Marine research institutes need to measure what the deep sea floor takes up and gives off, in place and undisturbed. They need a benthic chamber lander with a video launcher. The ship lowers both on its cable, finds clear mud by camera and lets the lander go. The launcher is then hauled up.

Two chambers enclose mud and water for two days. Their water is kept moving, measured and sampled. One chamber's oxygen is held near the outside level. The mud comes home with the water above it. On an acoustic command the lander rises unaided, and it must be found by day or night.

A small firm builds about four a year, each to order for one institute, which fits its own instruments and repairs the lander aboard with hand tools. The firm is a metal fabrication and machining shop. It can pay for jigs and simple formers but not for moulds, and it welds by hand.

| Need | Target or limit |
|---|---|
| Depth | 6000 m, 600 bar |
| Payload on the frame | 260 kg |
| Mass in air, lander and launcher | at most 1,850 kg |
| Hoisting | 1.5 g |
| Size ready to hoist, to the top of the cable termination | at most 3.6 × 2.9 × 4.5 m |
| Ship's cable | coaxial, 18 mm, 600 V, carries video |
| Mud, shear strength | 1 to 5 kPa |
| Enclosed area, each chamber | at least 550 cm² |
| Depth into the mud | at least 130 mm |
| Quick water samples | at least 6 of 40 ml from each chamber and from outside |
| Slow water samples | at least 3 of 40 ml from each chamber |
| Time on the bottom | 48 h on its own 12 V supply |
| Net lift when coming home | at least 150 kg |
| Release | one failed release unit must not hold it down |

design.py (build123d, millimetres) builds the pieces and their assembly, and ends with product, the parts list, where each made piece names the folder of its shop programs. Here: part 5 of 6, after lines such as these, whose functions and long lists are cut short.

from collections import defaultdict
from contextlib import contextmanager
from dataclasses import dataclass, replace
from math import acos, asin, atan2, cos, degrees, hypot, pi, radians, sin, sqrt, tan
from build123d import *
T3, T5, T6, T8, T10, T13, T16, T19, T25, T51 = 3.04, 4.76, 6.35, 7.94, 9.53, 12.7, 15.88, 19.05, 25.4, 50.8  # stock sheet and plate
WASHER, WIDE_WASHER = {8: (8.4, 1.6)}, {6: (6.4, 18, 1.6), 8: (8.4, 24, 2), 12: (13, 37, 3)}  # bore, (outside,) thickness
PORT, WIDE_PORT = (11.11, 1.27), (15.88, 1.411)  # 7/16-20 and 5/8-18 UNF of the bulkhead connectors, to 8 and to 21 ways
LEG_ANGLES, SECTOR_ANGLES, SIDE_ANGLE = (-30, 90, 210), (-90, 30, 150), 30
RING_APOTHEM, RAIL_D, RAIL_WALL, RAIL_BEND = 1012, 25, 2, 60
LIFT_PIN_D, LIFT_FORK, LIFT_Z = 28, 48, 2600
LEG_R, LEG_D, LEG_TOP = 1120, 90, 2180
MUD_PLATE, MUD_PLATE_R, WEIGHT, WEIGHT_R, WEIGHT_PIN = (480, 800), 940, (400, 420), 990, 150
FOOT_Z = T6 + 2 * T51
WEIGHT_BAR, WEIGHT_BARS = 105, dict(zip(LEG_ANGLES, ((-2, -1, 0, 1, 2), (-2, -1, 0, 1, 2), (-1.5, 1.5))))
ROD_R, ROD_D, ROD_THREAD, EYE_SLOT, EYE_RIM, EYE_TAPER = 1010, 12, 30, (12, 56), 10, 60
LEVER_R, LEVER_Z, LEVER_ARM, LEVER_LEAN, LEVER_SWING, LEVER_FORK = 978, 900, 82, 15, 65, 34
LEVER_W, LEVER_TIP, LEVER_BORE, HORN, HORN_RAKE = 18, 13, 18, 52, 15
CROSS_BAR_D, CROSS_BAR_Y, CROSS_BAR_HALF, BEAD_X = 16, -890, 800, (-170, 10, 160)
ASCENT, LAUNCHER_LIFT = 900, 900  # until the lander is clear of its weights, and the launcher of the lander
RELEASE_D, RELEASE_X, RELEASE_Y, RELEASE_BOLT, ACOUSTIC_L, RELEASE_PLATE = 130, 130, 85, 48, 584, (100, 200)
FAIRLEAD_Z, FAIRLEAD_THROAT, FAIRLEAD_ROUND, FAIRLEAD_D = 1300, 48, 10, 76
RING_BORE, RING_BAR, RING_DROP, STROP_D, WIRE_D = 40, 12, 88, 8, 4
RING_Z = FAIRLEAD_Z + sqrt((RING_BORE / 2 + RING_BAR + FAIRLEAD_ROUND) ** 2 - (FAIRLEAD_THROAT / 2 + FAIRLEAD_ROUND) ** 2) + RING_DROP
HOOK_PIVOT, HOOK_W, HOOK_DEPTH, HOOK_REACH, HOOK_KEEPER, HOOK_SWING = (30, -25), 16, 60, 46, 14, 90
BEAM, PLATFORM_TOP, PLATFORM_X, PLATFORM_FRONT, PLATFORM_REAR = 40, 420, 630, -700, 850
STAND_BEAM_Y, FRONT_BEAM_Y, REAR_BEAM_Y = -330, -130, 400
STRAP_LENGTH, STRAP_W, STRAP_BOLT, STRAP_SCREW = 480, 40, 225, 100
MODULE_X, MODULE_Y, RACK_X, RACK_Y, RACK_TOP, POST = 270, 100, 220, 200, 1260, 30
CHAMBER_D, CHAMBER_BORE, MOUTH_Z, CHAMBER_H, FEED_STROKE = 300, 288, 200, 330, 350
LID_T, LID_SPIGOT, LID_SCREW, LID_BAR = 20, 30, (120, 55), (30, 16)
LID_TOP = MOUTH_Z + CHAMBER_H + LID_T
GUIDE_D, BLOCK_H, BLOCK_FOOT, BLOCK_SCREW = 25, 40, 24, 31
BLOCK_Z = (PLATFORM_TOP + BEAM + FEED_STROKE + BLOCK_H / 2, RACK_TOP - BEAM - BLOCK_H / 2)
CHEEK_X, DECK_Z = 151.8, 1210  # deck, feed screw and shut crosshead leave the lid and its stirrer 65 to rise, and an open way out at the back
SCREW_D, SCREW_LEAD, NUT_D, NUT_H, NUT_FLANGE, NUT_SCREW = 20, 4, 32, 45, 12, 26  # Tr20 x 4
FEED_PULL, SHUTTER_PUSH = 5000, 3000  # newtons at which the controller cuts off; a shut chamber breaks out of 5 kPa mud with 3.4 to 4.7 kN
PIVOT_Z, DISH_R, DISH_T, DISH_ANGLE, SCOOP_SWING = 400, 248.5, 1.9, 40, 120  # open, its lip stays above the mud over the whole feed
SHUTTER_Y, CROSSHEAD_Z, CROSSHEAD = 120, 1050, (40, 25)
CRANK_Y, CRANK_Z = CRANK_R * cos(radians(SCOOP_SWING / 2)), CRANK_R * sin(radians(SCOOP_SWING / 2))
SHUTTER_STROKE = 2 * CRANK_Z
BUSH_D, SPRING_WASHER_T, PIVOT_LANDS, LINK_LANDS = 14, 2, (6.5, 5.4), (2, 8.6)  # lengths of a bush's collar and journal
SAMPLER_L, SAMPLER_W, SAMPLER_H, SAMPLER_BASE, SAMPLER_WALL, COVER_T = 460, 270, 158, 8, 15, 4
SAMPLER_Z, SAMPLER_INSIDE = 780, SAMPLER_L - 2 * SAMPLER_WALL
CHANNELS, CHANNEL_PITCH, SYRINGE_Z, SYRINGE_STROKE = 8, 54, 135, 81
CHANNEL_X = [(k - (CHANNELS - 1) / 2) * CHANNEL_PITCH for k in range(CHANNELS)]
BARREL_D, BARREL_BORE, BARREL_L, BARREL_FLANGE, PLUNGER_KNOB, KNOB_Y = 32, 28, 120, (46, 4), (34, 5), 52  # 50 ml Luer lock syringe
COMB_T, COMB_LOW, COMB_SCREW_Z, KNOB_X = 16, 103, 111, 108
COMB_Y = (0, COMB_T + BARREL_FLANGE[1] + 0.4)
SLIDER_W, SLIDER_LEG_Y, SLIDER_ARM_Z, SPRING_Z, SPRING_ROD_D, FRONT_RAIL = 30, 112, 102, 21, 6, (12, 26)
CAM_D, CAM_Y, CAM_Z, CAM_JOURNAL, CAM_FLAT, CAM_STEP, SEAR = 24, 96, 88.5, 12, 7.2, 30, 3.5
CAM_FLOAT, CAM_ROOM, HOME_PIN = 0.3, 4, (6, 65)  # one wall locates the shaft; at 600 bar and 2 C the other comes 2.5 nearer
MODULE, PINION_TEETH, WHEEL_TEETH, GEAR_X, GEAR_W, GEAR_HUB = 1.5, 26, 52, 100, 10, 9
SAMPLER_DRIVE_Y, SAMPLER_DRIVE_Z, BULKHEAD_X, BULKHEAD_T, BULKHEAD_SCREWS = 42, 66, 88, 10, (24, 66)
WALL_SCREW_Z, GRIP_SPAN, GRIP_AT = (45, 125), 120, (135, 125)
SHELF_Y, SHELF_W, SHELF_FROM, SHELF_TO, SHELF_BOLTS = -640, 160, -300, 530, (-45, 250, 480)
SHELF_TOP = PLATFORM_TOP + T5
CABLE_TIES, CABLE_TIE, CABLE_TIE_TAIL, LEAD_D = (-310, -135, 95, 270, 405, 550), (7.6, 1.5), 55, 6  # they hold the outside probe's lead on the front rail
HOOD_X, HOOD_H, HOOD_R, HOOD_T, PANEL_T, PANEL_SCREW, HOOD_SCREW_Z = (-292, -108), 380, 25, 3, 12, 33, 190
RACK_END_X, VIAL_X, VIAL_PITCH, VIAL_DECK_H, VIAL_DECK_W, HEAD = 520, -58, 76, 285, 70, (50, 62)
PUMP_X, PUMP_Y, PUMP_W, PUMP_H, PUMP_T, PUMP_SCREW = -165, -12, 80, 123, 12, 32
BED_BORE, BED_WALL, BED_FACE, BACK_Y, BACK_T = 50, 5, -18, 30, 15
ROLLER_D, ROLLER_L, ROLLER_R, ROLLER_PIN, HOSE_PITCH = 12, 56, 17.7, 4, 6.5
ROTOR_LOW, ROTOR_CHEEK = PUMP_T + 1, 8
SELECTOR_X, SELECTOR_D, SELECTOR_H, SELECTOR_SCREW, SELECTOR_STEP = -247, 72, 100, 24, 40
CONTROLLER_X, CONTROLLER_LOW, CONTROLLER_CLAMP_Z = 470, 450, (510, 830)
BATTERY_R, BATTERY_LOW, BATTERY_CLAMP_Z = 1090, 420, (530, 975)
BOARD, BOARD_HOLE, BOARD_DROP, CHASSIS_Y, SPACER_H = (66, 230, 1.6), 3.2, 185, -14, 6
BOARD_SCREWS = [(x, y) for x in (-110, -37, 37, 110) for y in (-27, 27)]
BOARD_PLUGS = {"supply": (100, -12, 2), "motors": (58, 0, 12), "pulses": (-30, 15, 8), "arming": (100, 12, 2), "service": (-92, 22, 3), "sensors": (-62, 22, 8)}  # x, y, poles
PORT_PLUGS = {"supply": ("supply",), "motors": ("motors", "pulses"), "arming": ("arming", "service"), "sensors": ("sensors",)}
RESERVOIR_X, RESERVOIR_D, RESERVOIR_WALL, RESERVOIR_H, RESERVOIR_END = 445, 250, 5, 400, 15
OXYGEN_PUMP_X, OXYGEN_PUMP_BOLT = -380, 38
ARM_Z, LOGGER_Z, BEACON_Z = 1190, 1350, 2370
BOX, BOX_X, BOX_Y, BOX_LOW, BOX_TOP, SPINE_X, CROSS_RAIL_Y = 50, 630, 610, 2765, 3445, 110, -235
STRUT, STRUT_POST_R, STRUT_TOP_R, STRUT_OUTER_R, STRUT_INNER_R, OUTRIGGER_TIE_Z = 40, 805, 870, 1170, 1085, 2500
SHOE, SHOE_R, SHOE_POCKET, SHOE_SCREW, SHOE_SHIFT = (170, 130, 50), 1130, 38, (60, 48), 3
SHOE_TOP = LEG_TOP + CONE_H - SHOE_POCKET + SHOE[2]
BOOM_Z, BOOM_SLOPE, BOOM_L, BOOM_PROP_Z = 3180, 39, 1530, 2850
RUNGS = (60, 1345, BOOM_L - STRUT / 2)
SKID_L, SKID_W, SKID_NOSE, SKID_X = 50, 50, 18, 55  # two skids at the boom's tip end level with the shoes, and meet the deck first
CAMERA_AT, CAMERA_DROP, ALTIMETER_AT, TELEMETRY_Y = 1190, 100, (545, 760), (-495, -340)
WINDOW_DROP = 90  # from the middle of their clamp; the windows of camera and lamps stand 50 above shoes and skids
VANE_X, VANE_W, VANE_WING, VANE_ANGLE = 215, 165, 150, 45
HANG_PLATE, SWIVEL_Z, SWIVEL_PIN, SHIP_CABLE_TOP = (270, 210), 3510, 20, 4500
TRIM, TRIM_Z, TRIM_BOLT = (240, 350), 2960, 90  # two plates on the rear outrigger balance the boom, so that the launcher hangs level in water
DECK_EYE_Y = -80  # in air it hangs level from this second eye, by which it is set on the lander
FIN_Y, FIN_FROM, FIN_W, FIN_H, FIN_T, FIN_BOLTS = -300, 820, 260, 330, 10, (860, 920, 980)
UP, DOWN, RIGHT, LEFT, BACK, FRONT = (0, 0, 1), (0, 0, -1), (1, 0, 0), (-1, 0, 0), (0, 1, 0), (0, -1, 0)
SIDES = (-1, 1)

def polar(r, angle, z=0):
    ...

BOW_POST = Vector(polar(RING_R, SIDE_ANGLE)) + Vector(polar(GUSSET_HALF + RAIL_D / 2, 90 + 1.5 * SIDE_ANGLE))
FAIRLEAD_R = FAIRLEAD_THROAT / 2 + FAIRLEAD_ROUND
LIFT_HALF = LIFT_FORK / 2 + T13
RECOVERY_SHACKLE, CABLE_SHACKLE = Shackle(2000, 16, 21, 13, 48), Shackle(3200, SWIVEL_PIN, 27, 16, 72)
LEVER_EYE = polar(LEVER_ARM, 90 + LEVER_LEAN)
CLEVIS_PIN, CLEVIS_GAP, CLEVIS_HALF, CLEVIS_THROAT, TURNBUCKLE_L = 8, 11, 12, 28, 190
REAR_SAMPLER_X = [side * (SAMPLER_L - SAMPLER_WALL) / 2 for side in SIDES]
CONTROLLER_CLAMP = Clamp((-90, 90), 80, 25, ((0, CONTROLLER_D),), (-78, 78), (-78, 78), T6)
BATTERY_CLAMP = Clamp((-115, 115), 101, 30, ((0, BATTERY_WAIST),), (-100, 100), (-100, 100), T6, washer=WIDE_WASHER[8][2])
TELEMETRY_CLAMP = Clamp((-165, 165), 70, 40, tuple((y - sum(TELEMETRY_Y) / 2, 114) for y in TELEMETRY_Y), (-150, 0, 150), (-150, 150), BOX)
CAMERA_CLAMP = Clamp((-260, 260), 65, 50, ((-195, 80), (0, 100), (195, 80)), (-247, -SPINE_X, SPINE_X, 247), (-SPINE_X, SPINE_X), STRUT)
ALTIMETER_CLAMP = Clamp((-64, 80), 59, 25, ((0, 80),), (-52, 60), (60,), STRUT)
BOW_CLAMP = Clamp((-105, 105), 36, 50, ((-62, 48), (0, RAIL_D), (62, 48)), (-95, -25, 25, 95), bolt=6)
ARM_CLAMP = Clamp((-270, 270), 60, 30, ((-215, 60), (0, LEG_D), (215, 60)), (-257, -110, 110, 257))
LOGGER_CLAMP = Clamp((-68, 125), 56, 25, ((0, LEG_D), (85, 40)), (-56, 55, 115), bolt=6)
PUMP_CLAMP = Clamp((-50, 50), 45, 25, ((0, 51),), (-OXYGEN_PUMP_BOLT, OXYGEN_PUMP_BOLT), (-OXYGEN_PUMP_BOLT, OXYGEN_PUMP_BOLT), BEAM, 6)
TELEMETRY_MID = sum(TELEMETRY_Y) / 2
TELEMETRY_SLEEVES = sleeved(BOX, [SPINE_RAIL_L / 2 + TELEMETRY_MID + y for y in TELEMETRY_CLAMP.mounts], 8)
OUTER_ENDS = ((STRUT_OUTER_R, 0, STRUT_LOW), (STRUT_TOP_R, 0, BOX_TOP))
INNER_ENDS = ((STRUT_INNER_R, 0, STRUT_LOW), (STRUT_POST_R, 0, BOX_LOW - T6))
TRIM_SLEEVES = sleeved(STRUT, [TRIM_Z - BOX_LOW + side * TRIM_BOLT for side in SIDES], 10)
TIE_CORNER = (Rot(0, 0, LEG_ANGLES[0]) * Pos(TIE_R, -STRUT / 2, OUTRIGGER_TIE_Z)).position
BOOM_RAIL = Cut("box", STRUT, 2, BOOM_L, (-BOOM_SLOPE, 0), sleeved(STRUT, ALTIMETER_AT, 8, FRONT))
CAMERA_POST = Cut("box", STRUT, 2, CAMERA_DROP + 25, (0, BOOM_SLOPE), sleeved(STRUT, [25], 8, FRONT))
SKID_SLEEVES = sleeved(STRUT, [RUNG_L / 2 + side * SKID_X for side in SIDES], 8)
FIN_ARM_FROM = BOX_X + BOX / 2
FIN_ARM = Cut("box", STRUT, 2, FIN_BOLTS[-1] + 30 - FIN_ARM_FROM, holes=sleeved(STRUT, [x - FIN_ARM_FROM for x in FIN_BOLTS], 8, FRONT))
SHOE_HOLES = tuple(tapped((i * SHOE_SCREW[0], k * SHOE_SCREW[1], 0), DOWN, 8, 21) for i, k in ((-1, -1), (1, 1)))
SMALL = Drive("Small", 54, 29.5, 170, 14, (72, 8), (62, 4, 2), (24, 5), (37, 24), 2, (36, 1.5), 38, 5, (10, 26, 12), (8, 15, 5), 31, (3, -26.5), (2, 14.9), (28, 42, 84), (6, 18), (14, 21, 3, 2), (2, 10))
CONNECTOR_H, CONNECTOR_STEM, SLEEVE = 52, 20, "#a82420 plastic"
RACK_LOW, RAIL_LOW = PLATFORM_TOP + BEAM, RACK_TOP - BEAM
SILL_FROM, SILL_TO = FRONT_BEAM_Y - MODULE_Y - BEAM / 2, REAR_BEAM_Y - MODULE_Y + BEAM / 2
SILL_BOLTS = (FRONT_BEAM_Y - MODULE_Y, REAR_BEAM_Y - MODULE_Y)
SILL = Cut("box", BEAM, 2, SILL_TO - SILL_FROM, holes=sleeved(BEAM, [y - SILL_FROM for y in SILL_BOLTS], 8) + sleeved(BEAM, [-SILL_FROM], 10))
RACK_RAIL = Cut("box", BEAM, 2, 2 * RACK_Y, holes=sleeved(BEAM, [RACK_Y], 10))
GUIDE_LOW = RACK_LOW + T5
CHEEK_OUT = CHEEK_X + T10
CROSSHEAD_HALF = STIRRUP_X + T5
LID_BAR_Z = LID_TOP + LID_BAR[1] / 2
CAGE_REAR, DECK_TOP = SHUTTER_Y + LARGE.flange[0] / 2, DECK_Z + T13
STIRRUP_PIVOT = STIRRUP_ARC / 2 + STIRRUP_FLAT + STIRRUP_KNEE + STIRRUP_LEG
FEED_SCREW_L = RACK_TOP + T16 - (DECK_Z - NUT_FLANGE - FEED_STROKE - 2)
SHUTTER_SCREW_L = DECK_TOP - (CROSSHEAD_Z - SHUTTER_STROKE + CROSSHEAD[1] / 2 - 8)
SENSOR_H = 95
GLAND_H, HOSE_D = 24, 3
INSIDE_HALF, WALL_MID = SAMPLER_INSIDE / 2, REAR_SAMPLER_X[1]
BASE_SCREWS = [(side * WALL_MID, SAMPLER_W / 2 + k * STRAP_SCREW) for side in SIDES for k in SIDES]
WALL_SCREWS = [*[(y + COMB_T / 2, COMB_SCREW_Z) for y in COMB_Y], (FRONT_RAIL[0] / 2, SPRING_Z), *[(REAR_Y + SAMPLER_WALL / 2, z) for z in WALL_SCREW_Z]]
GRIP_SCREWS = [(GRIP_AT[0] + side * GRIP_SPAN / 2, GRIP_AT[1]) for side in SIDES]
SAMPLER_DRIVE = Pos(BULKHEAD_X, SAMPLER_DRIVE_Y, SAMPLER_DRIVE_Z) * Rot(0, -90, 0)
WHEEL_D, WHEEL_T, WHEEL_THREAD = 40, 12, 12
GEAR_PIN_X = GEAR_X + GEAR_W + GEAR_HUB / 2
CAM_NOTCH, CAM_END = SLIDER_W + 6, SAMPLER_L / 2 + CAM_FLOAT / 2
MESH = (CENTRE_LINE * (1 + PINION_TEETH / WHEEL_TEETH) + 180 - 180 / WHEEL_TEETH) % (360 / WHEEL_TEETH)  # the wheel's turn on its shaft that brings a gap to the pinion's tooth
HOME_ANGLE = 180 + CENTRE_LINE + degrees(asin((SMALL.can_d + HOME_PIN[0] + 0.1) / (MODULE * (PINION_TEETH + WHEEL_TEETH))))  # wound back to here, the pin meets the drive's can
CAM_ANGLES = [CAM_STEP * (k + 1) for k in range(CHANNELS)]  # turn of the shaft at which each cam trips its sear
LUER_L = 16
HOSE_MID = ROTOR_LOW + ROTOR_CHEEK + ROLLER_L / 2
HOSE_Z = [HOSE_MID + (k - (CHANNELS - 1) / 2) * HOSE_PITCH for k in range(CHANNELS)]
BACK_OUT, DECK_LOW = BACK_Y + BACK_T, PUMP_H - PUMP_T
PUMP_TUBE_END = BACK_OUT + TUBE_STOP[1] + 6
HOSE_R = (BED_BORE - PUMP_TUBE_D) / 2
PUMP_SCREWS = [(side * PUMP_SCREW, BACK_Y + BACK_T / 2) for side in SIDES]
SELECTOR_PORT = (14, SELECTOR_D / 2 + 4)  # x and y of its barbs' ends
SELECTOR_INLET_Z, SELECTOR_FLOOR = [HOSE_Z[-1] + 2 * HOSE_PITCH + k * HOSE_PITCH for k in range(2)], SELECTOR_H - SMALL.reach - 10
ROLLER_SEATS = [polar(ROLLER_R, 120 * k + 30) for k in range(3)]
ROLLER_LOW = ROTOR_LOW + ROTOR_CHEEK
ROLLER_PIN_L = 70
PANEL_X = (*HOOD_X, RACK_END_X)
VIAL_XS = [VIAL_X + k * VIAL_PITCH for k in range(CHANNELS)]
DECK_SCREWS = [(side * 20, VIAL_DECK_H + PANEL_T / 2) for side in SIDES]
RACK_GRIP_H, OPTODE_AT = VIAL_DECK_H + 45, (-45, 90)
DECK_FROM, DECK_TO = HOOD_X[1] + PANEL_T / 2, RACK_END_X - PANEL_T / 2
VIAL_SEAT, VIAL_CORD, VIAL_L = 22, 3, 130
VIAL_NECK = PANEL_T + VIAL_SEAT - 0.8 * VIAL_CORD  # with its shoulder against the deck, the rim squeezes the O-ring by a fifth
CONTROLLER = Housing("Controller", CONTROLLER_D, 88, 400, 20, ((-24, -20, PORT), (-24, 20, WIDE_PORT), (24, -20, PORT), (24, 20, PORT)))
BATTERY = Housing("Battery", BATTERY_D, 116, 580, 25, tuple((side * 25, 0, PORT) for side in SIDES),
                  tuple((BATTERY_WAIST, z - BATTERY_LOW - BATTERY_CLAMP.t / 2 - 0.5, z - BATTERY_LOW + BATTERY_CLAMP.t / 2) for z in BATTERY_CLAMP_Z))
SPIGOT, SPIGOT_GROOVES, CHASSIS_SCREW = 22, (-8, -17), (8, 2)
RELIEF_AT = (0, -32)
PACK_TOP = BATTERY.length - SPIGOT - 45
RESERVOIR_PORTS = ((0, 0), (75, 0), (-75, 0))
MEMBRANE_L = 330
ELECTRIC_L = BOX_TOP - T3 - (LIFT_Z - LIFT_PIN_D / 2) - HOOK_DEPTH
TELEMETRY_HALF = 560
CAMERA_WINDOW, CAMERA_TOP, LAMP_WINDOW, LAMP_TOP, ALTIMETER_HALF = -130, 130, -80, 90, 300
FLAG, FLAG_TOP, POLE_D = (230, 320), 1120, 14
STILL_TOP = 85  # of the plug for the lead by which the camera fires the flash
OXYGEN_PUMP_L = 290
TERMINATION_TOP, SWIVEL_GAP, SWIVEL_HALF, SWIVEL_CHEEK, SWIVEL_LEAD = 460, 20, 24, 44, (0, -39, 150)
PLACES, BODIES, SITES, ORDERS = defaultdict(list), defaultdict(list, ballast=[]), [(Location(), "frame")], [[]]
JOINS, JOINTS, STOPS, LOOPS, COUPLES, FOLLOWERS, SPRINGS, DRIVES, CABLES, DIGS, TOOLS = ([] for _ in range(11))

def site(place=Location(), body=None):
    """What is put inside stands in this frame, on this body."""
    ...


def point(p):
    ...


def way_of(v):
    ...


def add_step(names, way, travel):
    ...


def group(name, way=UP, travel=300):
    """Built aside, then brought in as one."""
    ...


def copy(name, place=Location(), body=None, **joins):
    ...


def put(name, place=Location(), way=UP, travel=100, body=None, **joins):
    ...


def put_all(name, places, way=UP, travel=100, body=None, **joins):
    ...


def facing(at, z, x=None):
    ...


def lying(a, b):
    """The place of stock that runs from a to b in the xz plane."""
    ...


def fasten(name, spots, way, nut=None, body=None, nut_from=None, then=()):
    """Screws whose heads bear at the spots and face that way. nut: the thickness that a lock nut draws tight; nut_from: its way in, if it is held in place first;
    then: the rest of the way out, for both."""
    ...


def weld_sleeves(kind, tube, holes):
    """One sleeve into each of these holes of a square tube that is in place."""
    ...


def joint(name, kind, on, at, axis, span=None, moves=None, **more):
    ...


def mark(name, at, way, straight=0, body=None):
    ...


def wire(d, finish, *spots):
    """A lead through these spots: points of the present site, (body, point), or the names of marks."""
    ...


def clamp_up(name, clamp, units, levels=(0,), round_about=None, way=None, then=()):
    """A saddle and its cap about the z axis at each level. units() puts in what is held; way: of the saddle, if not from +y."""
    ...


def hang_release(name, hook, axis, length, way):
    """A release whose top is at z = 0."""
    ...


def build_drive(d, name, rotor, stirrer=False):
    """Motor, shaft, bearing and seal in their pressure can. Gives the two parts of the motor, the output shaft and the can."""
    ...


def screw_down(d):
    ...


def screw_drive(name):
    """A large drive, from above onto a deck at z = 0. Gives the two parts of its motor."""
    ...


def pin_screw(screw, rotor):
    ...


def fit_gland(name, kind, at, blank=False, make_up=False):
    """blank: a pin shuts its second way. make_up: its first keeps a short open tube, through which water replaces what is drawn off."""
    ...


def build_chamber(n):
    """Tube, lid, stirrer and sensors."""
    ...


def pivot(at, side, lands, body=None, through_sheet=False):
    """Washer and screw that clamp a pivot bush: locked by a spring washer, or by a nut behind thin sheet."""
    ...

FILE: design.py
def build_carriage(n):
    carriage, crosshead, scoop, name = f"carriage {n}", f"crosshead {n}", f"scoop {n}", f"shutter {n}"
    with group("cage", None):
        cheeks = put_all("Carriage cheek", [Plane.YZ.offset(x) for x in (-CHEEK_OUT, CHEEK_X)])
        put("Nut deck", Pos(0, 0, DECK_Z), weld=cheeks)
    feed_nut = put("Feed nut", Pos(0, 0, DECK_Z - NUT_FLANGE), DOWN, 60)  # its flange is under the deck, so the pull that frees the core presses it home
    fasten("Screw M6x25", [(side * NUT_SCREW, 0, DECK_Z - NUT_FLANGE) for side in SIDES], DOWN)
    blocks = {}
    for side in SIDES:
        put("Lid bar", Pos(-CHEEK_X, side * LID_SCREW[1], LID_BAR_Z), (0, side, 0), 120)
    for side in SIDES:
        with site(Rot(0, 0, 90 - 90 * side)):
            fasten("Screw M8x25", [(CHEEK_OUT, k * LID_SCREW[1], LID_BAR_Z) for k in SIDES], RIGHT)
            blocks[side] = put_all("Guide block", [Pos(RACK_X, 0, z) for z in BLOCK_Z], RIGHT)
            spots = [Vector(CHEEK_OUT + BLOCK_FOOT, k * BLOCK_SCREW, z) for z in BLOCK_Z for k in SIDES]
            put_all("Washer M8", [facing(spot, RIGHT) for spot in spots], RIGHT, 20)
            fasten("Screw M8x35", [spot + Vector(1.6, 0, 0) for spot in spots], RIGHT)
    bar = put("Crosshead", Pos(-CROSSHEAD_HALF, SHUTTER_Y, CROSSHEAD_Z), RIGHT, 360, crosshead)
    with site(Pos(0, SHUTTER_Y, DECK_TOP)):
        nut_z = CROSSHEAD_Z + CROSSHEAD[1] / 2 - DECK_TOP
        nut = put("Shutter nut", Pos(0, 0, nut_z), BACK, 80, crosshead)
        fasten("Screw M6x25", [(side * NUT_SCREW, 0, nut_z + NUT_FLANGE) for side in SIDES], UP, body=crosshead)
        screw = put("Shutter screw", way=UP, travel=SHUTTER_SCREW_L, body=f"{name} screw")
        motor = screw_drive(name)
        pin_screw(screw, f"{name} screw")
    with group("chamber", DOWN, 260):
        lid, tube = build_chamber(n)
    fasten("Screw M6x30", [(i * LID_SCREW[0], k * LID_SCREW[1], LID_TOP + LID_BAR[1]) for i in SIDES for k in SIDES], UP)
    swung = Pos(0, 0, PIVOT_Z) * Rot(SCOOP_SWING, 0, 0)
    with group("scoop", BACK, 250):
        stirrup = put("Scoop stirrup", swung * facing((-CROSSHEAD_HALF, 0, 0), RIGHT, DOWN) * Pos(STIRRUP_PIVOT, 0, 0), body=scoop)
        dish = put("Scoop dish", swung * Pos(0, 0, -DISH_R), tuple((Rot(SCOOP_SWING, 0, 0) * Pos(UP)).position), 300, scoop, weld=stirrup)
        for side in SIDES:
            put("Pivot bush", facing((side * CHEEK_OUT, 0, PIVOT_Z), (side, 0, 0)), (-side, 0, 0), 30)
    links = []
    for side, hand in zip(SIDES, ("left", "right")):
        link, out = f"{hand} link {n}", (side, 0, 0)
        pins = {crosshead: Vector(side * CROSSHEAD_HALF, SHUTTER_Y, CROSSHEAD_Z), scoop: Vector(side * CROSSHEAD_HALF, CRANK_Y, PIVOT_Z + CRANK_Z)}
        pivot((side * CHEEK_OUT, 0, PIVOT_Z), side, PIVOT_LANDS)
        for body, at in pins.items():
            put("Link bush", facing(at, out), out, 30, body)
        links.append(put("Shutter link", facing(pins[crosshead] + Vector(side * (LINK_LANDS[0] + 0.3), 0, 0), out, pins[scoop] - pins[crosshead]), out, 30, link))
        for body, at in pins.items():
            pivot(at, side, LINK_LANDS, body, body == scoop)
        joint(link, "hinge", crosshead, pins[crosshead], RIGHT)
        LOOPS.append({"between": [link, scoop], "at": point(pins[scoop]), "axis": way_of(RIGHT)})
    joint(name, "slide", carriage, (0, SHUTTER_Y, CROSSHEAD_Z), DOWN, (0, SHUTTER_STROKE), crosshead)
    joint(scoop, "hinge", carriage, (0, 0, PIVOT_Z), RIGHT)
    STOPS.extend({"joint": name, "at": at, "between": [bar, cheeks[0]]} for at in (0, SHUTTER_STROKE))
    lead_screw(name, motor, screw, nut, SHUTTER_PUSH)
    DIGS.extend([tube, dish, stirrup])
    TOOLS.append({"on": tube, "at": point((0, 0, MOUTH_Z)), "payload_kg": 18})  # a core of mud, 150 deep
    return blocks, feed_nut


def lead_screw(name, motor, screw, nut, newtons):
    """13 N m on a 4 mm lead at 30% give 5.4 kN at 600 bar, where the seal takes 1.6 N m, and 0.6 kN more near the surface; newtons: where the controller cuts off."""
    COUPLES.append({"follows": f"{name} screw", "drive": name, "ratio": 360 / SCREW_LEAD, "between": [screw, nut], "unit": True})
    # The brake is the thread and the 756:1 gear, which lock themselves
    DRIVES.append({"joint": name, "by": motor, "rated": newtons, "peak": newtons + 400, "speed": 0.47, "brake": True})


def fit_module(n, side):
    carriage, name = f"carriage {n}", f"feed {n}"
    with site(Pos(side * MODULE_X, MODULE_Y, 0)):
        with group("chamber module", UP, 300):
            with site(body=carriage), group("carriage", None):
                blocks, nut = build_carriage(n)
            put_all("Guide rod", [facing((k * RACK_X, 0, GUIDE_LOW), RIGHT, UP) for k in SIDES], UP, 800)
            for k in SIDES:
                with group("rack side", (k, 0, 0), 100):
                    sill = put("Rack sill", facing((k * RACK_X, SILL_FROM, RACK_LOW - BEAM / 2), UP, BACK))
                    posts = put_all("Rack post", [facing((k * (RACK_X + BEAM / 2), j * RACK_Y, RACK_LOW), (0, -j, 0) if k == j else (-k, 0, 0), UP) for j in SIDES], weld=sill)
                    rail = put("Rack rail", facing((k * RACK_X, -RACK_Y, RAIL_LOW + BEAM / 2), UP, BACK), weld=posts)
                    weld_sleeves("Tube", sill, SILL.holes)
                    weld_sleeves("Tube", rail, RACK_RAIL.holes)
                put("Rod shim", Pos(k * RACK_X, 0, RACK_LOW), (k, 0, 0), 50)
            fasten("Bolt M10x60", [(k * RACK_X, 0, PLATFORM_TOP) for k in SIDES], DOWN)
            put("Rack bridge", Pos(0, 0, RACK_TOP))
            fasten("Bolt M10x70", [(k * RACK_X, 0, RACK_TOP + T16) for k in SIDES], UP)
            with site(Pos(0, 0, RACK_TOP + T16)):
                screw = put("Feed screw", way=UP, travel=FEED_SCREW_L, body=f"{name} screw")
                motor = screw_drive(name)
                pin_screw(screw, f"{name} screw")
            fit_sampler(n, facing((0, -RACK_Y, SAMPLER_Z), FRONT, (0, 0, side)), 3)
        fasten("Bolt M8x90", [(k * RACK_X, y, RACK_LOW) for k in SIDES for y in SILL_BOLTS], UP, 2 * BEAM)
        joint(name, "slide", "frame", (0, 0, DECK_Z), DOWN, (0, FEED_STROKE), carriage)
        STOPS.extend([{"joint": name, "at": 0, "between": [blocks[1][1], rail]}, {"joint": name, "at": FEED_STROKE, "between": [blocks[1][0], sill]}])
        lead_screw(name, motor, screw, nut, FEED_PULL)


def fit_sampler(n, place, grip):
    """place: the middle of its two straps' underside."""
    cam, rotor = f"sampler {n}", f"sampler motor {n}"
    with site(place):
        with site(Pos(0, -SAMPLER_W / 2, T6)), group("sampler", UP, 120):
            put("Sampler base")
            with site(SAMPLER_DRIVE), group("sampler drive", RIGHT):
                with group("drive", None):
                    motor, shaft, housing = build_drive(SMALL, cam, rotor)
                put("Drive bulkhead", SAMPLER_DRIVE.inverse() * Location(Plane.YZ.offset(BULKHEAD_X)), DOWN, 50)
                screw_down(SMALL)
                pinion = put("Drive pinion", facing((0, 0, BULKHEAD_X - GEAR_X), DOWN, RIGHT), DOWN, 40, rotor)
                put("Grooved pin 3x20", facing((-10, 0, SMALL.pin[1]), RIGHT), RIGHT, 30, rotor, press=shaft)
                joint(rotor, "hinge", "frame", (0, 0, 0), DOWN)
            fasten("Screw M5x20", [(BULKHEAD_X + BULKHEAD_T / 2, y, 0) for y in BULKHEAD_SCREWS], DOWN)
            with site(facing((0, CAM_Y, CAM_Z), RIGHT, UP), cam), group("camshaft", UP, SAMPLER_L):
                camshaft = put("Camshaft")
                with site(Rot(0, 0, MESH)):
                    gear = put("Camshaft gear", Pos(0, 0, GEAR_X), UP, 140)
                    put("Grooved pin 4x36", facing((-18, 0, GEAR_PIN_X), RIGHT), RIGHT, 40, press=camshaft)
                joint(cam, "hinge", "frame", (0, 0, 0), UP, (0, CAM_ANGLES[-1]))
            with site(facing((0, CAM_Y, CAM_Z), RIGHT, UP) * Rot(0, 0, HOME_ANGLE), cam):
                home = put("Grooved pin {}x{}".format(*HOME_PIN), facing((-CAM_D / 2, 0, 0), RIGHT), LEFT, HOME_PIN[1] + 5, press=camshaft)
            STOPS.append({"joint": cam, "at": 0, "between": [home, housing]})
            put("Sampler front rail", Plane.XZ.offset(-FRONT_RAIL[0]), FRONT)
            stop = put("Sampler rear wall", Plane.XZ.offset(-SAMPLER_W), BACK)
            bodies = [f"syringe {n}.{k + 1}" for k in range(CHANNELS)]
            sliders = [copy("Plunger slider", Plane.YZ.offset(x), body) for x, body in zip(CHANNEL_X, bodies)]
            add_step(sliders, UP, 160)
            springs = put_all("Plunger spring", [facing((x, FRONT_RAIL[0], SPRING_Z), BACK) for x in CHANNEL_X], LEFT, 15)
            put_all("Spring rod", [facing((x, -WHEEL_THREAD, SPRING_Z), UP, BACK) for x in CHANNEL_X], FRONT, 290)
            put_all("Rod wheel", [facing((x, -WHEEL_T, SPRING_Z), BACK) for x in CHANNEL_X], FRONT, 20)
            put_all("Syringe comb", [Plane.XZ.offset(-y - COMB_T) for y in COMB_Y])
            for side in SIDES:
                out, face = (side, 0, 0), side * SAMPLER_L / 2
                with group("end wall", out, 60):
                    put("Sampler end wall", Plane.YZ.offset(side * WALL_MID - SAMPLER_WALL / 2))
                    put("Carrying handle", facing((face, *GRIP_AT), out, BACK), out)
                    fasten("Screw M6x25", [(side * INSIDE_HALF, y, z) for y, z in GRIP_SCREWS], (-side, 0, 0))
                fasten("Screw M5x25", [(face, y, z) for y, z in WALL_SCREWS], out)
            put("Wide washer M6", facing((CAM_END, CAM_Y, CAM_Z), RIGHT), RIGHT, 20, cam)
            fasten("Screw M6x16", [(CAM_END + WIDE_WASHER[6][2], CAM_Y, CAM_Z)], RIGHT, body=cam)
            put_all("Mounting strap", [Pos(x, SAMPLER_W / 2, -T6) for x in REAR_SAMPLER_X], DOWN)
            fasten("Screw M6x30", [(x, y, -T6) for x, y in BASE_SCREWS], DOWN)
            for k, (x, body, slider, spring) in enumerate(zip(CHANNEL_X, bodies, sliders, springs)):
                place = facing((x, COMB_T, SYRINGE_Z), BACK)
                add_step([copy("Syringe barrel", place), copy("Syringe plunger", place, body)], UP, 60)
                put("Set screw M5x12", facing((x, KNOB_Y + PLUNGER_KNOB[1] + 12, SYRINGE_Z), BACK), BACK, 15, body)
                joint(body, "slide", "frame", (x, SLIDER_LEG_Y, SPRING_Z), BACK, (0, SYRINGE_STROKE))
                FOLLOWERS.append({"joint": body, "between": [slider, camshaft], "toward": 1})
                STOPS.append({"joint": body, "at": SYRINGE_STROKE, "between": [slider, stop]})
                SPRINGS.append({"copy": spring, "from": ["frame", point((x, FRONT_RAIL[0], SPRING_Z))], "to": [body, point((x, SLIDER_LEG_Y, SPRING_Z))]})
                mark(f"luer {n}.{k}", (x, COMB_T - BARREL_L - LUER_L, SYRINGE_Z), FRONT)
            put("Sampler cover", Pos(0, 0, SAMPLER_H))
            put_all("Cover knob", [Pos(side * KNOB_X, COMB_T / 2, SAMPLER_H + COVER_T) for side in SIDES], UP, 25)
            mark(f"sampler exit {n}", (-SAMPLER_L / 2 - 10, SAMPLER_DRIVE_Y, SAMPLER_DRIVE_Z), RIGHT)
        for side in SIDES:
            fasten(f"Bolt M6x{20 if grip < BEAM else 55}", [(x, side * STRAP_BOLT, T6) for x in REAR_SAMPLER_X], UP, T6 + grip, nut_from=DOWN)
    COUPLES.append({"follows": rotor, "drive": cam, "ratio": -WHEEL_TEETH / PINION_TEETH, "between": [pinion, gear]})
    DRIVES.append({"joint": cam, "by": motor, "rated": 1.9, "peak": 2.7, "speed": 18})  # 1.5 N m at 2:1; at 600 bar the seal takes 0.45 N m


def build_pump():
    put("Pump foot")
    back = put("Pump back", Plane.XZ.offset(-BACK_OUT))
    fasten("Screw M6x30", [(x, y, -T5) for x, y in PUMP_SCREWS], DOWN)
    with group("pump head", UP, PUMP_H):
        with site(Pos(0, 0, PUMP_H)):
            with group("drive", None):
                motor, shaft, _ = build_drive(SMALL, "pump", "pump")
            put("Pump deck", Pos(0, 0, -PUMP_T), DOWN, 50)
            screw_down(SMALL)
        with site(body="pump"):
            with group("rotor", DOWN, 40):
                rotor = put("Pump rotor")
                for x, y, _ in ROLLER_SEATS:
                    put("Pump roller", Pos(x, y, ROLLER_LOW + 0.5), (x, y, 0), 30)
                    put(f"Grooved pin {ROLLER_PIN}x{ROLLER_PIN_L}", Pos(x, y, ROTOR_LOW + 1.5), UP, 80, press=rotor)
            put("Grooved pin 3x20", facing((-10, 0, PUMP_H + SMALL.pin[1]), RIGHT), RIGHT, 30, press=shaft)
    fasten("Screw M6x25", [(x, y, PUMP_H) for x, y in PUMP_SCREWS], UP)
    ORDERS[-1].append({"put": [copy("Pump tube", Pos(0, 0, z), press=back) for z in HOSE_Z], "in_place": "wound"})
    put("Pump bed", Pos(0, 0, HOSE_MID), FRONT, 80)
    fasten("Screw M6x60", [(x, BED_FACE, HOSE_MID) for x, _ in PUMP_SCREWS], FRONT)
    for k, z in enumerate(HOSE_Z):
        for side, name in zip(SIDES, ("inlet", "outlet")):
            mark(f"{name} {k}", (side * HOSE_R, PUMP_TUBE_END, z), BACK)
    joint("pump", "hinge", "frame", (0, 0, 0), UP)
    DRIVES.append({"joint": "pump", "by": motor, "rated": 1, "peak": 1.5, "speed": 36})


def build_selector():
    """Opens one pump tube at a time to its chamber, so that the vials fill one after another; at 0 all are shut."""
    add_step([copy("Selector valve"), copy("Selector rotor", body="selector")], UP, 120)
    fasten("Screw M6x20", [(side * SELECTOR_SCREW, 0, -T5) for side in SIDES], DOWN)
    with site(Pos(0, 0, SELECTOR_H)):
        with group("drive", UP, 60):
            motor, shaft, _ = build_drive(SMALL, "selector", "selector")
            put("Grooved pin 3x20", facing((-10, 0, SMALL.pin[1]), RIGHT), RIGHT, 30, "selector", press=shaft)
        screw_down(SMALL)
    for name, z in [*[(f"selector outlet {k}", z) for k, z in enumerate(HOSE_Z)], *[(f"selector inlet {n}", z) for n, z in enumerate(SELECTOR_INLET_Z, 1)]]:
        mark(name, (*SELECTOR_PORT, z), BACK)
    joint("selector", "hinge", "frame", (0, 0, 0), UP, (0, CHANNELS * SELECTOR_STEP))
    DRIVES.append({"joint": "selector", "by": motor, "rated": 1, "peak": 1.5, "speed": 36})


def fit_pump():
    with site(Pos(0, SHELF_Y, SHELF_TOP)):
        with group("pump and vial rack"):
            put("Front shelf", Pos(0, 0, -T5))
            put("Hood wall", Plane.YZ.offset(HOOD_X[1] - PANEL_T / 2))
            with group("vial deck", UP, 150):
                put("Vial deck", Pos(0, 0, VIAL_DECK_H))
                put_all("Vial head", [Pos(x, 0, VIAL_DECK_H + PANEL_T) for x in VIAL_XS])
                put_all(f"O-ring 18x{VIAL_CORD}", [Pos(x, 0, VIAL_DECK_H + VIAL_NECK + 0.4 * VIAL_CORD) for x in VIAL_XS], DOWN, 40)
                put_all("Vial", [Pos(x, 0, VIAL_DECK_H) for x in VIAL_XS], DOWN, 40)
            with group("rack end", RIGHT, 300):
                put("Rack end", Plane.YZ.offset(RACK_END_X - PANEL_T / 2))
                put("Carrying handle", facing((RACK_END_X + PANEL_T / 2, 0, RACK_GRIP_H), RIGHT, BACK), RIGHT)
                fasten("Screw M6x20", [(DECK_TO, side * GRIP_SPAN / 2, RACK_GRIP_H) for side in SIDES], LEFT)
            for x, way in ((DECK_FROM - PANEL_T, LEFT), (DECK_TO + PANEL_T, RIGHT)):
                fasten("Screw M5x25", [(x, y, z) for y, z in DECK_SCREWS], way)
            with site(Pos(PUMP_X, PUMP_Y, 0)):
                build_pump()
            with site(Pos(SELECTOR_X, PUMP_Y, 0)):
                build_selector()
            put("Hood end", Plane.YZ.offset(HOOD_X[0] - PANEL_T / 2))
            fasten("Screw M6x20", [(x, side * PANEL_SCREW, -T5) for x in PANEL_X for side in SIDES], DOWN)
            put("Pump hood", facing((sum(HOOD_X) / 2, -SHELF_W / 2, 4), BACK, UP), UP, HOOD_H)
            for side in SIDES:
                fasten("Screw M5x16", [(x, side * SHELF_W / 2, HOOD_SCREW_Z) for x in HOOD_X], (0, side, 0))
        fasten("Bolt M8x55", [(x, PLATFORM_FRONT - SHELF_Y, 0) for x in SHELF_BOLTS], UP, T5 + BEAM)
        put("Outside optode", facing((DECK_TO, *OPTODE_AT), LEFT), LEFT, 50)
        mark("outside optode", (DECK_TO + 40, *OPTODE_AT), RIGHT)


def close_cap(h, name, place, inside=None):
    with site(place):
        with group("cap", UP, h.length if inside else 40):
            put(name)
            put_all(f"O-ring {h.bore - 5}x3", [Pos(0, 0, z + 2) for z in SPIGOT_GROOVES], DOWN, 30)
            if inside:
                inside()
        fasten(f"Screw M5x{h.cap + 10}", [(x, y, h.cap) for x, y, _ in h.screws], UP)


def plug_ports(h, names):
    for (x, y, port), name in zip(h.ports, names):
        put("Arming plug" if "arming" in name else "Wide connector" if port == WIDE_PORT else "Connector", Pos(x, y, h.cap), UP, 30)
        mark(name, (x, y, h.cap + CONNECTOR_H), UP, 12)


def build_controller(n):
    def board():
        plug_ports(CONTROLLER, [f"{port} {n}" for port in PORT_PLUGS])
        put("Board chassis", chassis := facing((0, CHASSIS_Y, -SPIGOT), BACK, UP), DOWN)
        fasten("Screw M4x10", [(side * CHASSIS_SCREW[0], CHASSIS_SCREW[1], -SPIGOT - T3) for side in SIDES], DOWN)
        with site(chassis * Pos(-BOARD_DROP, 0, T3)):
            put_all("Board spacer", [Pos(spot) for spot in BOARD_SCREWS], UP, 20)
            put("Controller board", Pos(0, 0, SPACER_H), UP, 30)
            fasten("Screw M3x12", [(x, y, SPACER_H + BOARD[2]) for x, y in BOARD_SCREWS], UP)
        for (x, y, _), plugs in zip(CONTROLLER.ports, PORT_PLUGS.values()):
            for k, name in enumerate(plugs):
                u, v, poles = BOARD_PLUGS[name]
                plug, aside = (chassis * Pos(u - BOARD_DROP, v, T3 + SPACER_H + BOARD[2] + 2)).position, (k - 0.5) * 4.6 * (len(plugs) > 1)
                for shift, d, colour in ((0, 2 + poles // 4, "grey"),) if poles > 2 else ((-1.2, 2, "red"), (1.2, 2, "black")):
                    mark("pin", (x + shift, y + aside, CONTROLLER.cap - CONNECTOR_STEM), DOWN, SPIGOT + 3)
                    mark("terminal", plug + Vector(2.1 * shift, 0, 0), BACK)
                    wire(d, f"{colour} plastic", "pin", (0.8 * x + shift, 17 + 2 * aside, -SPIGOT - 42), *[plug + Vector(shift, 23, 60)] * (u < 0), plug + Vector(shift, 23, 26), "terminal")

    with group("controller", BACK, 130):
        tube = put("Controller tube")
        close_cap(CONTROLLER, "Controller foot cap", Rot(180, 0, 0))
        close_cap(CONTROLLER, "Controller head cap", Pos(0, 0, CONTROLLER.length), board)
    return [tube]


def build_battery():
    with group("battery", BACK, 170):
        tube = put("Battery tube")
        close_cap(BATTERY, "Battery foot cap", Rot(180, 0, 0))
        put("Battery pack", travel=BATTERY.length)
        close_cap(BATTERY, "Battery head cap", Pos(0, 0, BATTERY.length), lambda: plug_ports(BATTERY, ["battery 1", "battery 2"]))
        put("Relief valve", Pos(*RELIEF_AT, BATTERY.length + BATTERY.cap), UP, 20)
    for x, *_ in BATTERY.ports:
        for side, colour in zip(SIDES, ("black", "red")):
            wire(2.4, f"{colour} plastic", (x, side * 2, BATTERY.length + BATTERY.cap - CONNECTOR_STEM), (x, side * 2, BATTERY.length - SPIGOT - 5), (x, side * 10, PACK_TOP))
    return [tube]


def raised(z, build):
    def units():
        with site(Pos(0, 0, z)):
            return build()
    return units


def equip_platform():
    for n, side in enumerate(SIDES, 1):
        fit_module(n, side)
    fit_sampler(3, Pos(0, (REAR_BEAM_Y + PLATFORM_REAR) / 2, PLATFORM_TOP) * Rot(0, 0, 180), BEAM)
    fit_oxygen_system()
    for n, side in enumerate(SIDES, 1):
        with site(Pos(side * CONTROLLER_X, STAND_BEAM_Y - BEAM / 2 - T6 - CONTROLLER_CLAMP.depth, 0) * Rot(0, 0, 180)):
            clamp_up("Controller", CONTROLLER_CLAMP, raised(CONTROLLER_LOW, lambda: build_controller(n)), CONTROLLER_CLAMP_Z)
    fit_pump()


def equip_frame(legs, bows):
    with site(Rot(0, 0, LEG_ANGLES[2]) * Pos(BATTERY_R, LEG_D / 2 + T6 + BATTERY_CLAMP.depth, 0)):
        clamp_up("Battery", BATTERY_CLAMP, raised(BATTERY_LOW, build_battery), BATTERY_CLAMP_Z)
    with site(Pos(polar(LEG_R, LEG_ANGLES[2], ARM_Z)) * Rot(0, 0, 180)):
        clamp_up("Arm", ARM_CLAMP, lambda: [put(name, Pos(x, 0, 0), BACK) for name, (x, _) in zip(("Flash", "Still camera"), ARM_CLAMP.seats[::2])], round_about=legs[2], way=[(0, -LEG_D / 2, 0), (600, 0, 0)])
        for name, (x, _) in zip(("flash", "still camera"), ARM_CLAMP.seats[::2]):
            mark(name, (x, 0, STILL_TOP), UP, 8)
        wire(LEAD_D, LEAD, "still camera", (180, 20, 125), (130, 50, 45), (0, 56, 26), (-130, 50, 45), (-180, 20, 125), "flash")
    with site(Pos(polar(LEG_R, LEG_ANGLES[0], LOGGER_Z)) * Rot(0, 0, -90)):
        clamp_up("Logger", LOGGER_CLAMP, lambda: [put("Pressure logger", Pos(LOGGER_CLAMP.seats[1][0], 0, 0), BACK)], round_about=legs[0], way=FRONT)
    outer = BOW_CLAMP.seats[2][0]
    with site(Rot(0, 0, SECTOR_ANGLES[1]) * Pos(BOW_POST.X, BOW_POST.Y, BEACON_Z) * Rot(0, 0, 1.5 * SIDE_ANGLE)):
        clamp_up("Bow", BOW_CLAMP, lambda: [put("Radio beacon", Pos(outer, 0, 0), BACK), put("Strobe", Pos(-outer, 0, 0), BACK)], round_about=bows[SECTOR_ANGLES[1]], way=[(0, -RAIL_D, 0), (-250, 0, 0)])

    def flag():
        parts = [copy("Flag pole", Pos(-outer, 0, 0)), copy("Flag", Pos(-outer, 0, FLAG_TOP) * Rot(0, 0, 75))]
        add_step(parts, BACK, 100)
        return parts[:1]

    with site(Rot(0, 0, SECTOR_ANGLES[2]) * Pos(BOW_POST.X, -BOW_POST.Y, BEACON_Z) * Rot(0, 0, 180 - 1.5 * SIDE_ANGLE)):
        clamp_up("Bow", BOW_CLAMP, flag, round_about=bows[SECTOR_ANGLES[2]], way=[(0, -RAIL_D, 0), (-250, 0, 0)])


def fit_oxygen_system():
    with site(Pos(RESERVOIR_X, (REAR_BEAM_Y + PLATFORM_REAR) / 2, PLATFORM_TOP + T6)):
        top = 2 * RESERVOIR_END + RESERVOIR_H
        with group("reservoir"):
            base = put("Reservoir base")
            tube = put("Reservoir tube", facing((0, 0, RESERVOIR_END), RIGHT, UP), glue=base)
            put("Reservoir top", Pos(0, 0, top - RESERVOIR_END), glue=tube)
            for name, (x, y) in zip(("Membrane cartridge", "Oxygen optode"), RESERVOIR_PORTS):
                put(name, Pos(x, y, top), UP, MEMBRANE_L + 10)
            mark("reservoir optode", (*RESERVOIR_PORTS[1], top + SENSOR_H), UP)
            fit_gland("reservoir gland", "Twin gland", (*RESERVOIR_PORTS[2], top), True, True)
            put_all("Mounting strap", [Pos(side * STRAP_SCREW, 0, -T6) for side in SIDES], DOWN)
            fasten("Screw M6x20", [(i * STRAP_SCREW, k * STRAP_SCREW, -T6) for i in SIDES for k in SIDES], DOWN)
        fasten("Bolt M6x55", [(i * STRAP_SCREW, k * STRAP_BOLT, 0) for i in SIDES for k in SIDES], UP, T6 + BEAM)
        for side, name in zip(SIDES, ("in", "out")):
            mark(f"membrane {name}", (side * 6, 0, top + GLAND_H), UP)
    with site(facing((OXYGEN_PUMP_X, PLATFORM_REAR, PLATFORM_TOP + PUMP_CLAMP.depth), FRONT, RIGHT)):
        clamp_up("Pump", PUMP_CLAMP, lambda: [put("Oxygen pump", way=BACK)])
        mark("oxygen pump", (0, 0, -OXYGEN_PUMP_L / 2), DOWN)
        for side, name in zip(SIDES, ("in", "out")):
            mark(f"oxygen pump {name}", (side * 3.5, 0, OXYGEN_PUMP_L / 2), UP)

def build_weight(angle):
    plate = put("Mud plate", Pos(MUD_PLATE_R, 0, 0))
    lower = [put("Lower weight", Pos(WEIGHT_R, k * WEIGHT_BAR, T6), weld=plate) for k in WEIGHT_BARS[angle]]
    upper = put("Upper weight", Pos(WEIGHT_R, 0, T6 + T51), weld=lower)
    put_all("Weight pin", [facing((LEG_R + 10, side * WEIGHT_PIN, FOOT_Z), RIGHT, UP) for side in SIDES], weld=upper)
    with group("rod", UP, 60):
        rod = put("Weight rod", facing((ROD_R, 0, FOOT_Z - ROD_THREAD), RIGHT, UP))
        put("Rod eye", facing((ROD_R - T10 / 2, 0, LEVER_Z), RIGHT, BACK), weld=rod)
        put("Lock nut M12", Pos(ROD_R, 0, FOOT_Z), DOWN, 60)
    return plate


def ballast_wire(n, eye):
    """Its eye is spliced round the ring; it runs straight down, round the fairlead's lip and out to the lever's eye. Gives its spots, and the way that it leaves that eye."""
    centre, out = Vector(0, RELEASE_Y, FAIRLEAD_Z), Vector(eye.X, eye.Y - RELEASE_Y).normalized()
    bend = [centre + out * (FAIRLEAD_R - u) - Vector(0, 0, v) for u, v, _ in [polar(FAIRLEAD_ROUND + WIRE_D / 2 + 0.2, angle) for angle in (0, 35, 70)]]
    seat = Vector(0, RELEASE_Y, RING_Z) + Vector(0, *polar((RING_BORE + RING_BAR) / 2, -90 + 20 * (-1, 1, 0)[n - 1])[:2])
    loop = [seat + Vector(u, 0, v) for u, v, _ in [polar((RING_BAR + WIRE_D) / 2 + 0.5, angle) for angle in range(0, 181, 45)]]
    splice = seat + Vector(out.X * 3, 0, -36)
    return [*[("frame", spot) for spot in bend[::-1]], *[("ring", spot) for spot in (splice, *loop, splice)]], (bend[-1] - eye).normalized()


def hang_weights():
    with site(body="ballast"):
        with group("front weights", DOWN, 900):
            plates = []
            for angle in LEG_ANGLES[::2]:
                with site(Rot(0, 0, angle)), group("weight", None if not plates else RIGHT):
                    plates.append(build_weight(angle))
            with group("cross bar"):
                tie = put("Cross bar", Pos(-CROSS_BAR_HALF, CROSS_BAR_Y, T6 + CROSS_BAR_D / 2), weld=plates)
                for x in BEAD_X[::-1]:
                    put("Marker bead", facing((x, CROSS_BAR_Y, T6 + CROSS_BAR_D / 2), RIGHT), LEFT, 1000, glue=tie)
    with site(Rot(0, 0, LEG_ANGLES[1]), "rear weight"), group("rear weight", DOWN, 900):
        build_weight(LEG_ANGLES[1])
    hang_ring()
    for n, angle in enumerate(LEG_ANGLES, 1):
        name, end = f"lever {n}", f"turnbuckle {n}"
        with site(Rot(0, 0, angle) * Pos(LEVER_R, 0, LEVER_Z)):
            with group("lever", [(0, 0, -5), (-150, 0, 0)]):
                put("Lever hub", Plane.XZ, FRONT, 40, name, weld=put("Ballast lever", Plane.XZ.offset(-T10 / 2), body=name))
                put("Lever sleeve", Plane.XZ, FRONT, 40)
            fasten("Bolt M12x65", [(0, -LEVER_FORK / 2 - T6, 0)], FRONT, LEVER_FORK + 2 * T6, nut_from=[(-200, 0, 0)])
            joint(name, "hinge", "frame", (0, 0, 0), BACK, (0, LEVER_SWING))
            eye = Vector(LEVER_EYE[0], 0, LEVER_EYE[1])
            spots, way = ballast_wire(n, Vector(point(eye)))
            with site(facing(eye, (-hypot(way.X, way.Y), 0, way.Z), (-way.Z, 0, -hypot(way.X, way.Y))), end):
                put("Turnbuckle", travel=40)
                put("Turnbuckle pin", facing((0, 0, 0), BACK), BACK, 30)
                mark(end, (0, 0, TURNBUCKLE_L), UP)
            joint(end, "hinge", name, eye, BACK)
            pull = Vector(-hypot(way.X, way.Y), 0, way.Z)
            mark(name, eye + pull * (LEVER_TIP + WIRE_D / 2), pull, body=name)
        COUPLES.extend({"follows": follower, "drive": "ring", "ratio": side * LEVER_SWING / RING_DROP, "cable": True} for follower, side in zip((end, name), SIDES))
        wire(WIRE_D, "steel", name, off(end, 0), *spots)
    wire(3, ROPE, "pull pin", off("turnbuckle 1", 0, (0, -5, 0)))  # the falling lever draws the pop-up buoy's pin
    joint("ascent", "slide", "ballast", polar(ROD_R, LEG_ANGLES[1], FOOT_Z), UP, (0, ASCENT), "frame", comes_out=True, holds_by="load", after={"ring": RING_DROP})
    joint("rear weight", "slide", "frame", polar(ROD_R, LEG_ANGLES[1], FOOT_Z), DOWN, (0, ASCENT), loose=True, after={"ring": RING_DROP, "ascent": ASCENT})


def weld_launcher():
    low, high, rails = BOX_LOW + BOX / 2, BOX_TOP - BOX / 2, {}
    corners = {(i, k): copy("Corner post", facing((i * BOX_X, k * BOX_Y, BOX_LOW), RIGHT, UP)) for i in SIDES for k in SIDES}
    add_step(list(corners.values()), None, 0)
    for z, way in ((low, DOWN), (high, UP)):
        for side in SIDES:
            rails["wide", side, z] = put("Wide rail", Pos(BOX / 2 - BOX_X, side * BOX_Y, z), way, weld=[corners[i, side] for i in SIDES])
            rails["side", side, z] = put("Long rail", facing((side * BOX_X, BOX / 2 - BOX_Y, z), UP, BACK), way, weld=[corners[side, k] for k in SIDES])
        for side in SIDES:
            rails["spine", side, z] = put("Long rail", facing((side * SPINE_X, BOX / 2 - BOX_Y, z), UP, BACK), way, weld=[rails["wide", k, z] for k in SIDES])
    posts = {(i, k): put("Middle post", facing((i * SPINE_X, k * BOX_Y, BOX_LOW + BOX), RIGHT, UP), (0, k, 0), weld=[rails["wide", k, z] for z in (low, high)]) for i in SIDES for k in SIDES}
    for side in SIDES:
        weld_sleeves("Rail", rails["spine", side, low], TELEMETRY_SLEEVES)
        put("Cross rail", facing((side * (SPINE_X + BOX / 2), CROSS_RAIL_Y, low), UP, (side, 0, 0)), DOWN, weld=[rails[kind, side, low] for kind in ("side", "spine")])
        put("Vane", facing((side * VANE_X, BOX_Y + BOX / 2, (BOX_LOW + BOX_TOP) / 2), BACK, (side, 0, 0)), BACK, weld=[rails["wide", 1, z] for z in (low, high)])
    plate = put("Hang plate", Pos(0, 0, BOX_TOP), weld=[rails["spine", side, high] for side in SIDES])
    for y in (0, DECK_EYE_Y):
        put("Cable eye", facing((0, y + T19 / 2, SWIVEL_Z), FRONT, RIGHT), weld=plate)
    weld_sleeves("Tube", put("Fin arm", Pos(FIN_ARM_FROM, FIN_Y, low), RIGHT, weld=rails["side", 1, low]), FIN_ARM.holes)
    inner = []
    for angle, rail in zip(LEG_ANGLES, (("side", 1), ("wide", 1), ("side", -1))):
        with site(Rot(0, 0, angle)):
            name = "Rear outrigger plate" if rail[0] == "wide" else "Side outrigger plate"
            knee, head = put(name, Pos(0, 0, BOX_LOW - T6), DOWN, weld=rails[(*rail, low)]), put(name, Pos(0, 0, BOX_TOP), weld=rails[(*rail, high)])
            post = put("Outrigger post", facing((STRUT_POST_R, 0, BOX_LOW), BACK, UP), RIGHT, 150, weld=[knee, head])
            if rail[0] == "wide":
                weld_sleeves("Tube", post, TRIM_SLEEVES)
            inner.append(put("Inner strut", lying(*INNER_ENDS), DOWN, weld=knee))
            outer = put("Outer strut", lying(*OUTER_ENDS), RIGHT, weld=head)
            put("Shoe plate", Pos(SHOE_R, 0, SHOE_TOP), DOWN, weld=[inner[-1], outer])
            put("Guard loop", lying(*OUTER_ENDS), RIGHT, weld=outer)
    put("Outrigger tie", Pos(-TIE_CORNER.X, TIE_CORNER.Y, OUTRIGGER_TIE_Z), FRONT, weld=inner[::2])
    booms = []
    for side in SIDES:
        with site(Pos(side * SPINE_X, -BOX_Y - BOX / 2, BOOM_Z)):
            booms.append(put("Boom rail", BOOM_FRAME, FRONT, weld=posts[side, -1]))
            put("Boom prop", facing((0, 0, BOOM_PROP_Z - BOOM_Z), LEFT, FRONT), DOWN, weld=[booms[-1], posts[side, -1]])
            weld_sleeves("Tube", put("Camera post", facing(CAMERA_FOOT - Vector(0, 0, 25), LEFT, UP), DOWN, weld=booms[-1]), CAMERA_POST.holes)
    weld_sleeves("Tube", booms[1], BOOM_RAIL.holes)
    with site(Pos(0, -BOX_Y - BOX / 2, BOOM_Z) * BOOM_FRAME):
        rungs = put_all("Boom rung", [facing((at, 0, STRUT / 2 - SPINE_X), RIGHT, UP) for at in RUNGS], BACK, weld=booms)
    weld_sleeves("Tube", rungs[-1], SKID_SLEEVES)


BOOM_FRAME = facing((0, 0, 0), LEFT, (0, -cos(radians(BOOM_SLOPE)), -sin(radians(BOOM_SLOPE))))  # x down the boom, y out of its upper face
CAMERA_FOOT = (BOOM_FRAME * Pos(CAMERA_AT, -STRUT / 2, 0)).position - Vector(0, 0, CAMERA_DROP)


def fit_launcher():
    with site(body="launcher"), group("launcher", UP, 500):
        weld_launcher()
        for angle in LEG_ANGLES:
            with site(Rot(0, 0, angle) * Pos(SHOE_R, 0, SHOE_TOP)):
                put("Shoe", way=DOWN)
                put_all("Wide washer M8", [Pos(*hole.at[:2], T6) for hole in SHOE_HOLES], UP, 20)
                fasten("Screw M8x25", [(*hole.at[:2], T6 + WIDE_WASHER[8][2]) for hole in SHOE_HOLES], UP)
        for side in SIDES:
            put("Trim weight", facing((side * STRUT / 2, STRUT_POST_R, TRIM_Z), (side, 0, 0), (0, side, 0)), (side, 0, 0), 60)
        fasten("Bolt M10x110", [(STRUT / 2 + T25, STRUT_POST_R, TRIM_Z + side * TRIM_BOLT) for side in SIDES], RIGHT, STRUT + 2 * T25)
        put("Fin", facing((FIN_FROM, FIN_Y - STRUT / 2, BOX_LOW + BOX / 2 + 60), FRONT, RIGHT), FRONT, 15)
        fasten("Bolt M8x60", [(x, FIN_Y + STRUT / 2, BOX_LOW + BOX / 2) for x in FIN_BOLTS], BACK, STRUT + FIN_T)

        def housings():
            tubes = []
            for name, (x, _) in list(zip(("Telemetry tube", "Power tube"), TELEMETRY_CLAMP.seats))[::-1]:
                tubes.append(put(name, Pos(x, 0, 0), [(0, 150, 0), (350 - x, 0, 0), (0, 0, 1400)]))
                for side, end in zip(SIDES, ("left", "right")):
                    mark(f"{name} {end}", (x, 0, side * TELEMETRY_HALF), (0, 0, side))
            return tubes

        with site(facing((0, TELEMETRY_MID, BOX_LOW + BOX + TELEMETRY_CLAMP.depth), RIGHT, BACK)):
            clamp_up("Telemetry", TELEMETRY_CLAMP, housings, (-SPINE_X, SPINE_X), then=[(0, 0, 320)])
        with site(Pos(0, 0, BOX_TOP - T3)):
            put("Release shim", way=DOWN)
            hang_release("Electric release", "Launcher hook", "launcher hook", ELECTRIC_L, DOWN)
            fasten("Bolt M12x35", [(0, side * RELEASE_BOLT, T3 + T13) for side in SIDES], UP)
        # Shackle and fork turn on two pins that lie crosswise, so the cable may lead any way; its pull holds both upright
        with site(Pos(0, 0, SWIVEL_Z), "cable shackle"):
            put("Cable shackle", Rot(0, 180, 0))
            put("Cable shackle pin", facing((0, 0, 0), BACK), BACK, 70)
            joint("cable shackle", "hinge", "launcher", (0, 0, 0), BACK, slack=True, holds_by="load")
            with site(Pos(0, 0, CABLE_SHACKLE.length - SWIVEL_PIN / 2), "swivel"):
                put("Cable swivel")
                put("Swivel pin", facing((0, 0, 0), RIGHT), RIGHT, 60)
                joint("swivel", "hinge", "cable shackle", (0, 0, 0), RIGHT, slack=True, holds_by="load")
                mark("swivel", SWIVEL_LEAD, FRONT)
                mark("termination", (0, 0, TERMINATION_TOP), UP)

        def lights():
            units = []
            for end, (x, _) in zip(("left lamp", "camera", "right lamp"), CAMERA_CLAMP.seats):
                name, window, top = ("Lamp", LAMP_WINDOW, LAMP_TOP) if x else ("Camera", CAMERA_WINDOW, CAMERA_TOP)
                with site(Pos(x, 0, -WINDOW_DROP - window)):
                    units.append(put(name, way=BACK))
                    mark(end, (0, 0, top), UP, 8)
            return units

        def altimeter():
            parts = [copy("Altimeter"), copy("Altimeter guard"), copy("Altimeter guard", Rot(180, 0, 0))]
            add_step(parts, BACK, 100)
            mark("altimeter", (0, 0, -ALTIMETER_HALF - 30), DOWN)
            return parts[:1]

        with site(Pos(0, -BOX_Y - BOX / 2, BOOM_Z)):
            with site(Pos(CAMERA_FOOT) * Pos(0, STRUT / 2 + CAMERA_CLAMP.depth, 0)):
                clamp_up("Camera", CAMERA_CLAMP, lights)
            with site(BOOM_FRAME):
                put_all("Boom skid", [Pos(BOOM_L, 0, side * SKID_X) for side in SIDES], RIGHT, 40)
                fasten("Bolt M8x60", [(BOOM_L - STRUT, 0, side * SKID_X) for side in SIDES], LEFT)
            middle = sum(ALTIMETER_AT) / 2
            with site(BOOM_FRAME * facing((middle, STRUT / 2 + ALTIMETER_CLAMP.depth, ALTIMETER_CLAMP.mounts[0] - SPINE_X), RIGHT, DOWN)):
                clamp_up("Altimeter", ALTIMETER_CLAMP, altimeter, [middle - at for at in ALTIMETER_AT])
    put("Lifting pin", facing((0, 0, LIFT_Z), RIGHT), RIGHT)
    put("Wide washer M12", facing((-LIFT_HALF, 0, LIFT_Z), LEFT), LEFT, 30)
    put("Lock nut M12", facing((-LIFT_HALF - WIDE_WASHER[12][2], 0, LIFT_Z), LEFT), LEFT, 30)
    # The ship's cable hoists the launcher; only its shoes guide it, until they leave the legs' cones
    joint("launcher", "slide", "frame", (0, 0, LIFT_Z), UP, (0, LAUNCHER_LIFT), loose=True, after={"launcher hook": HOOK_SWING})
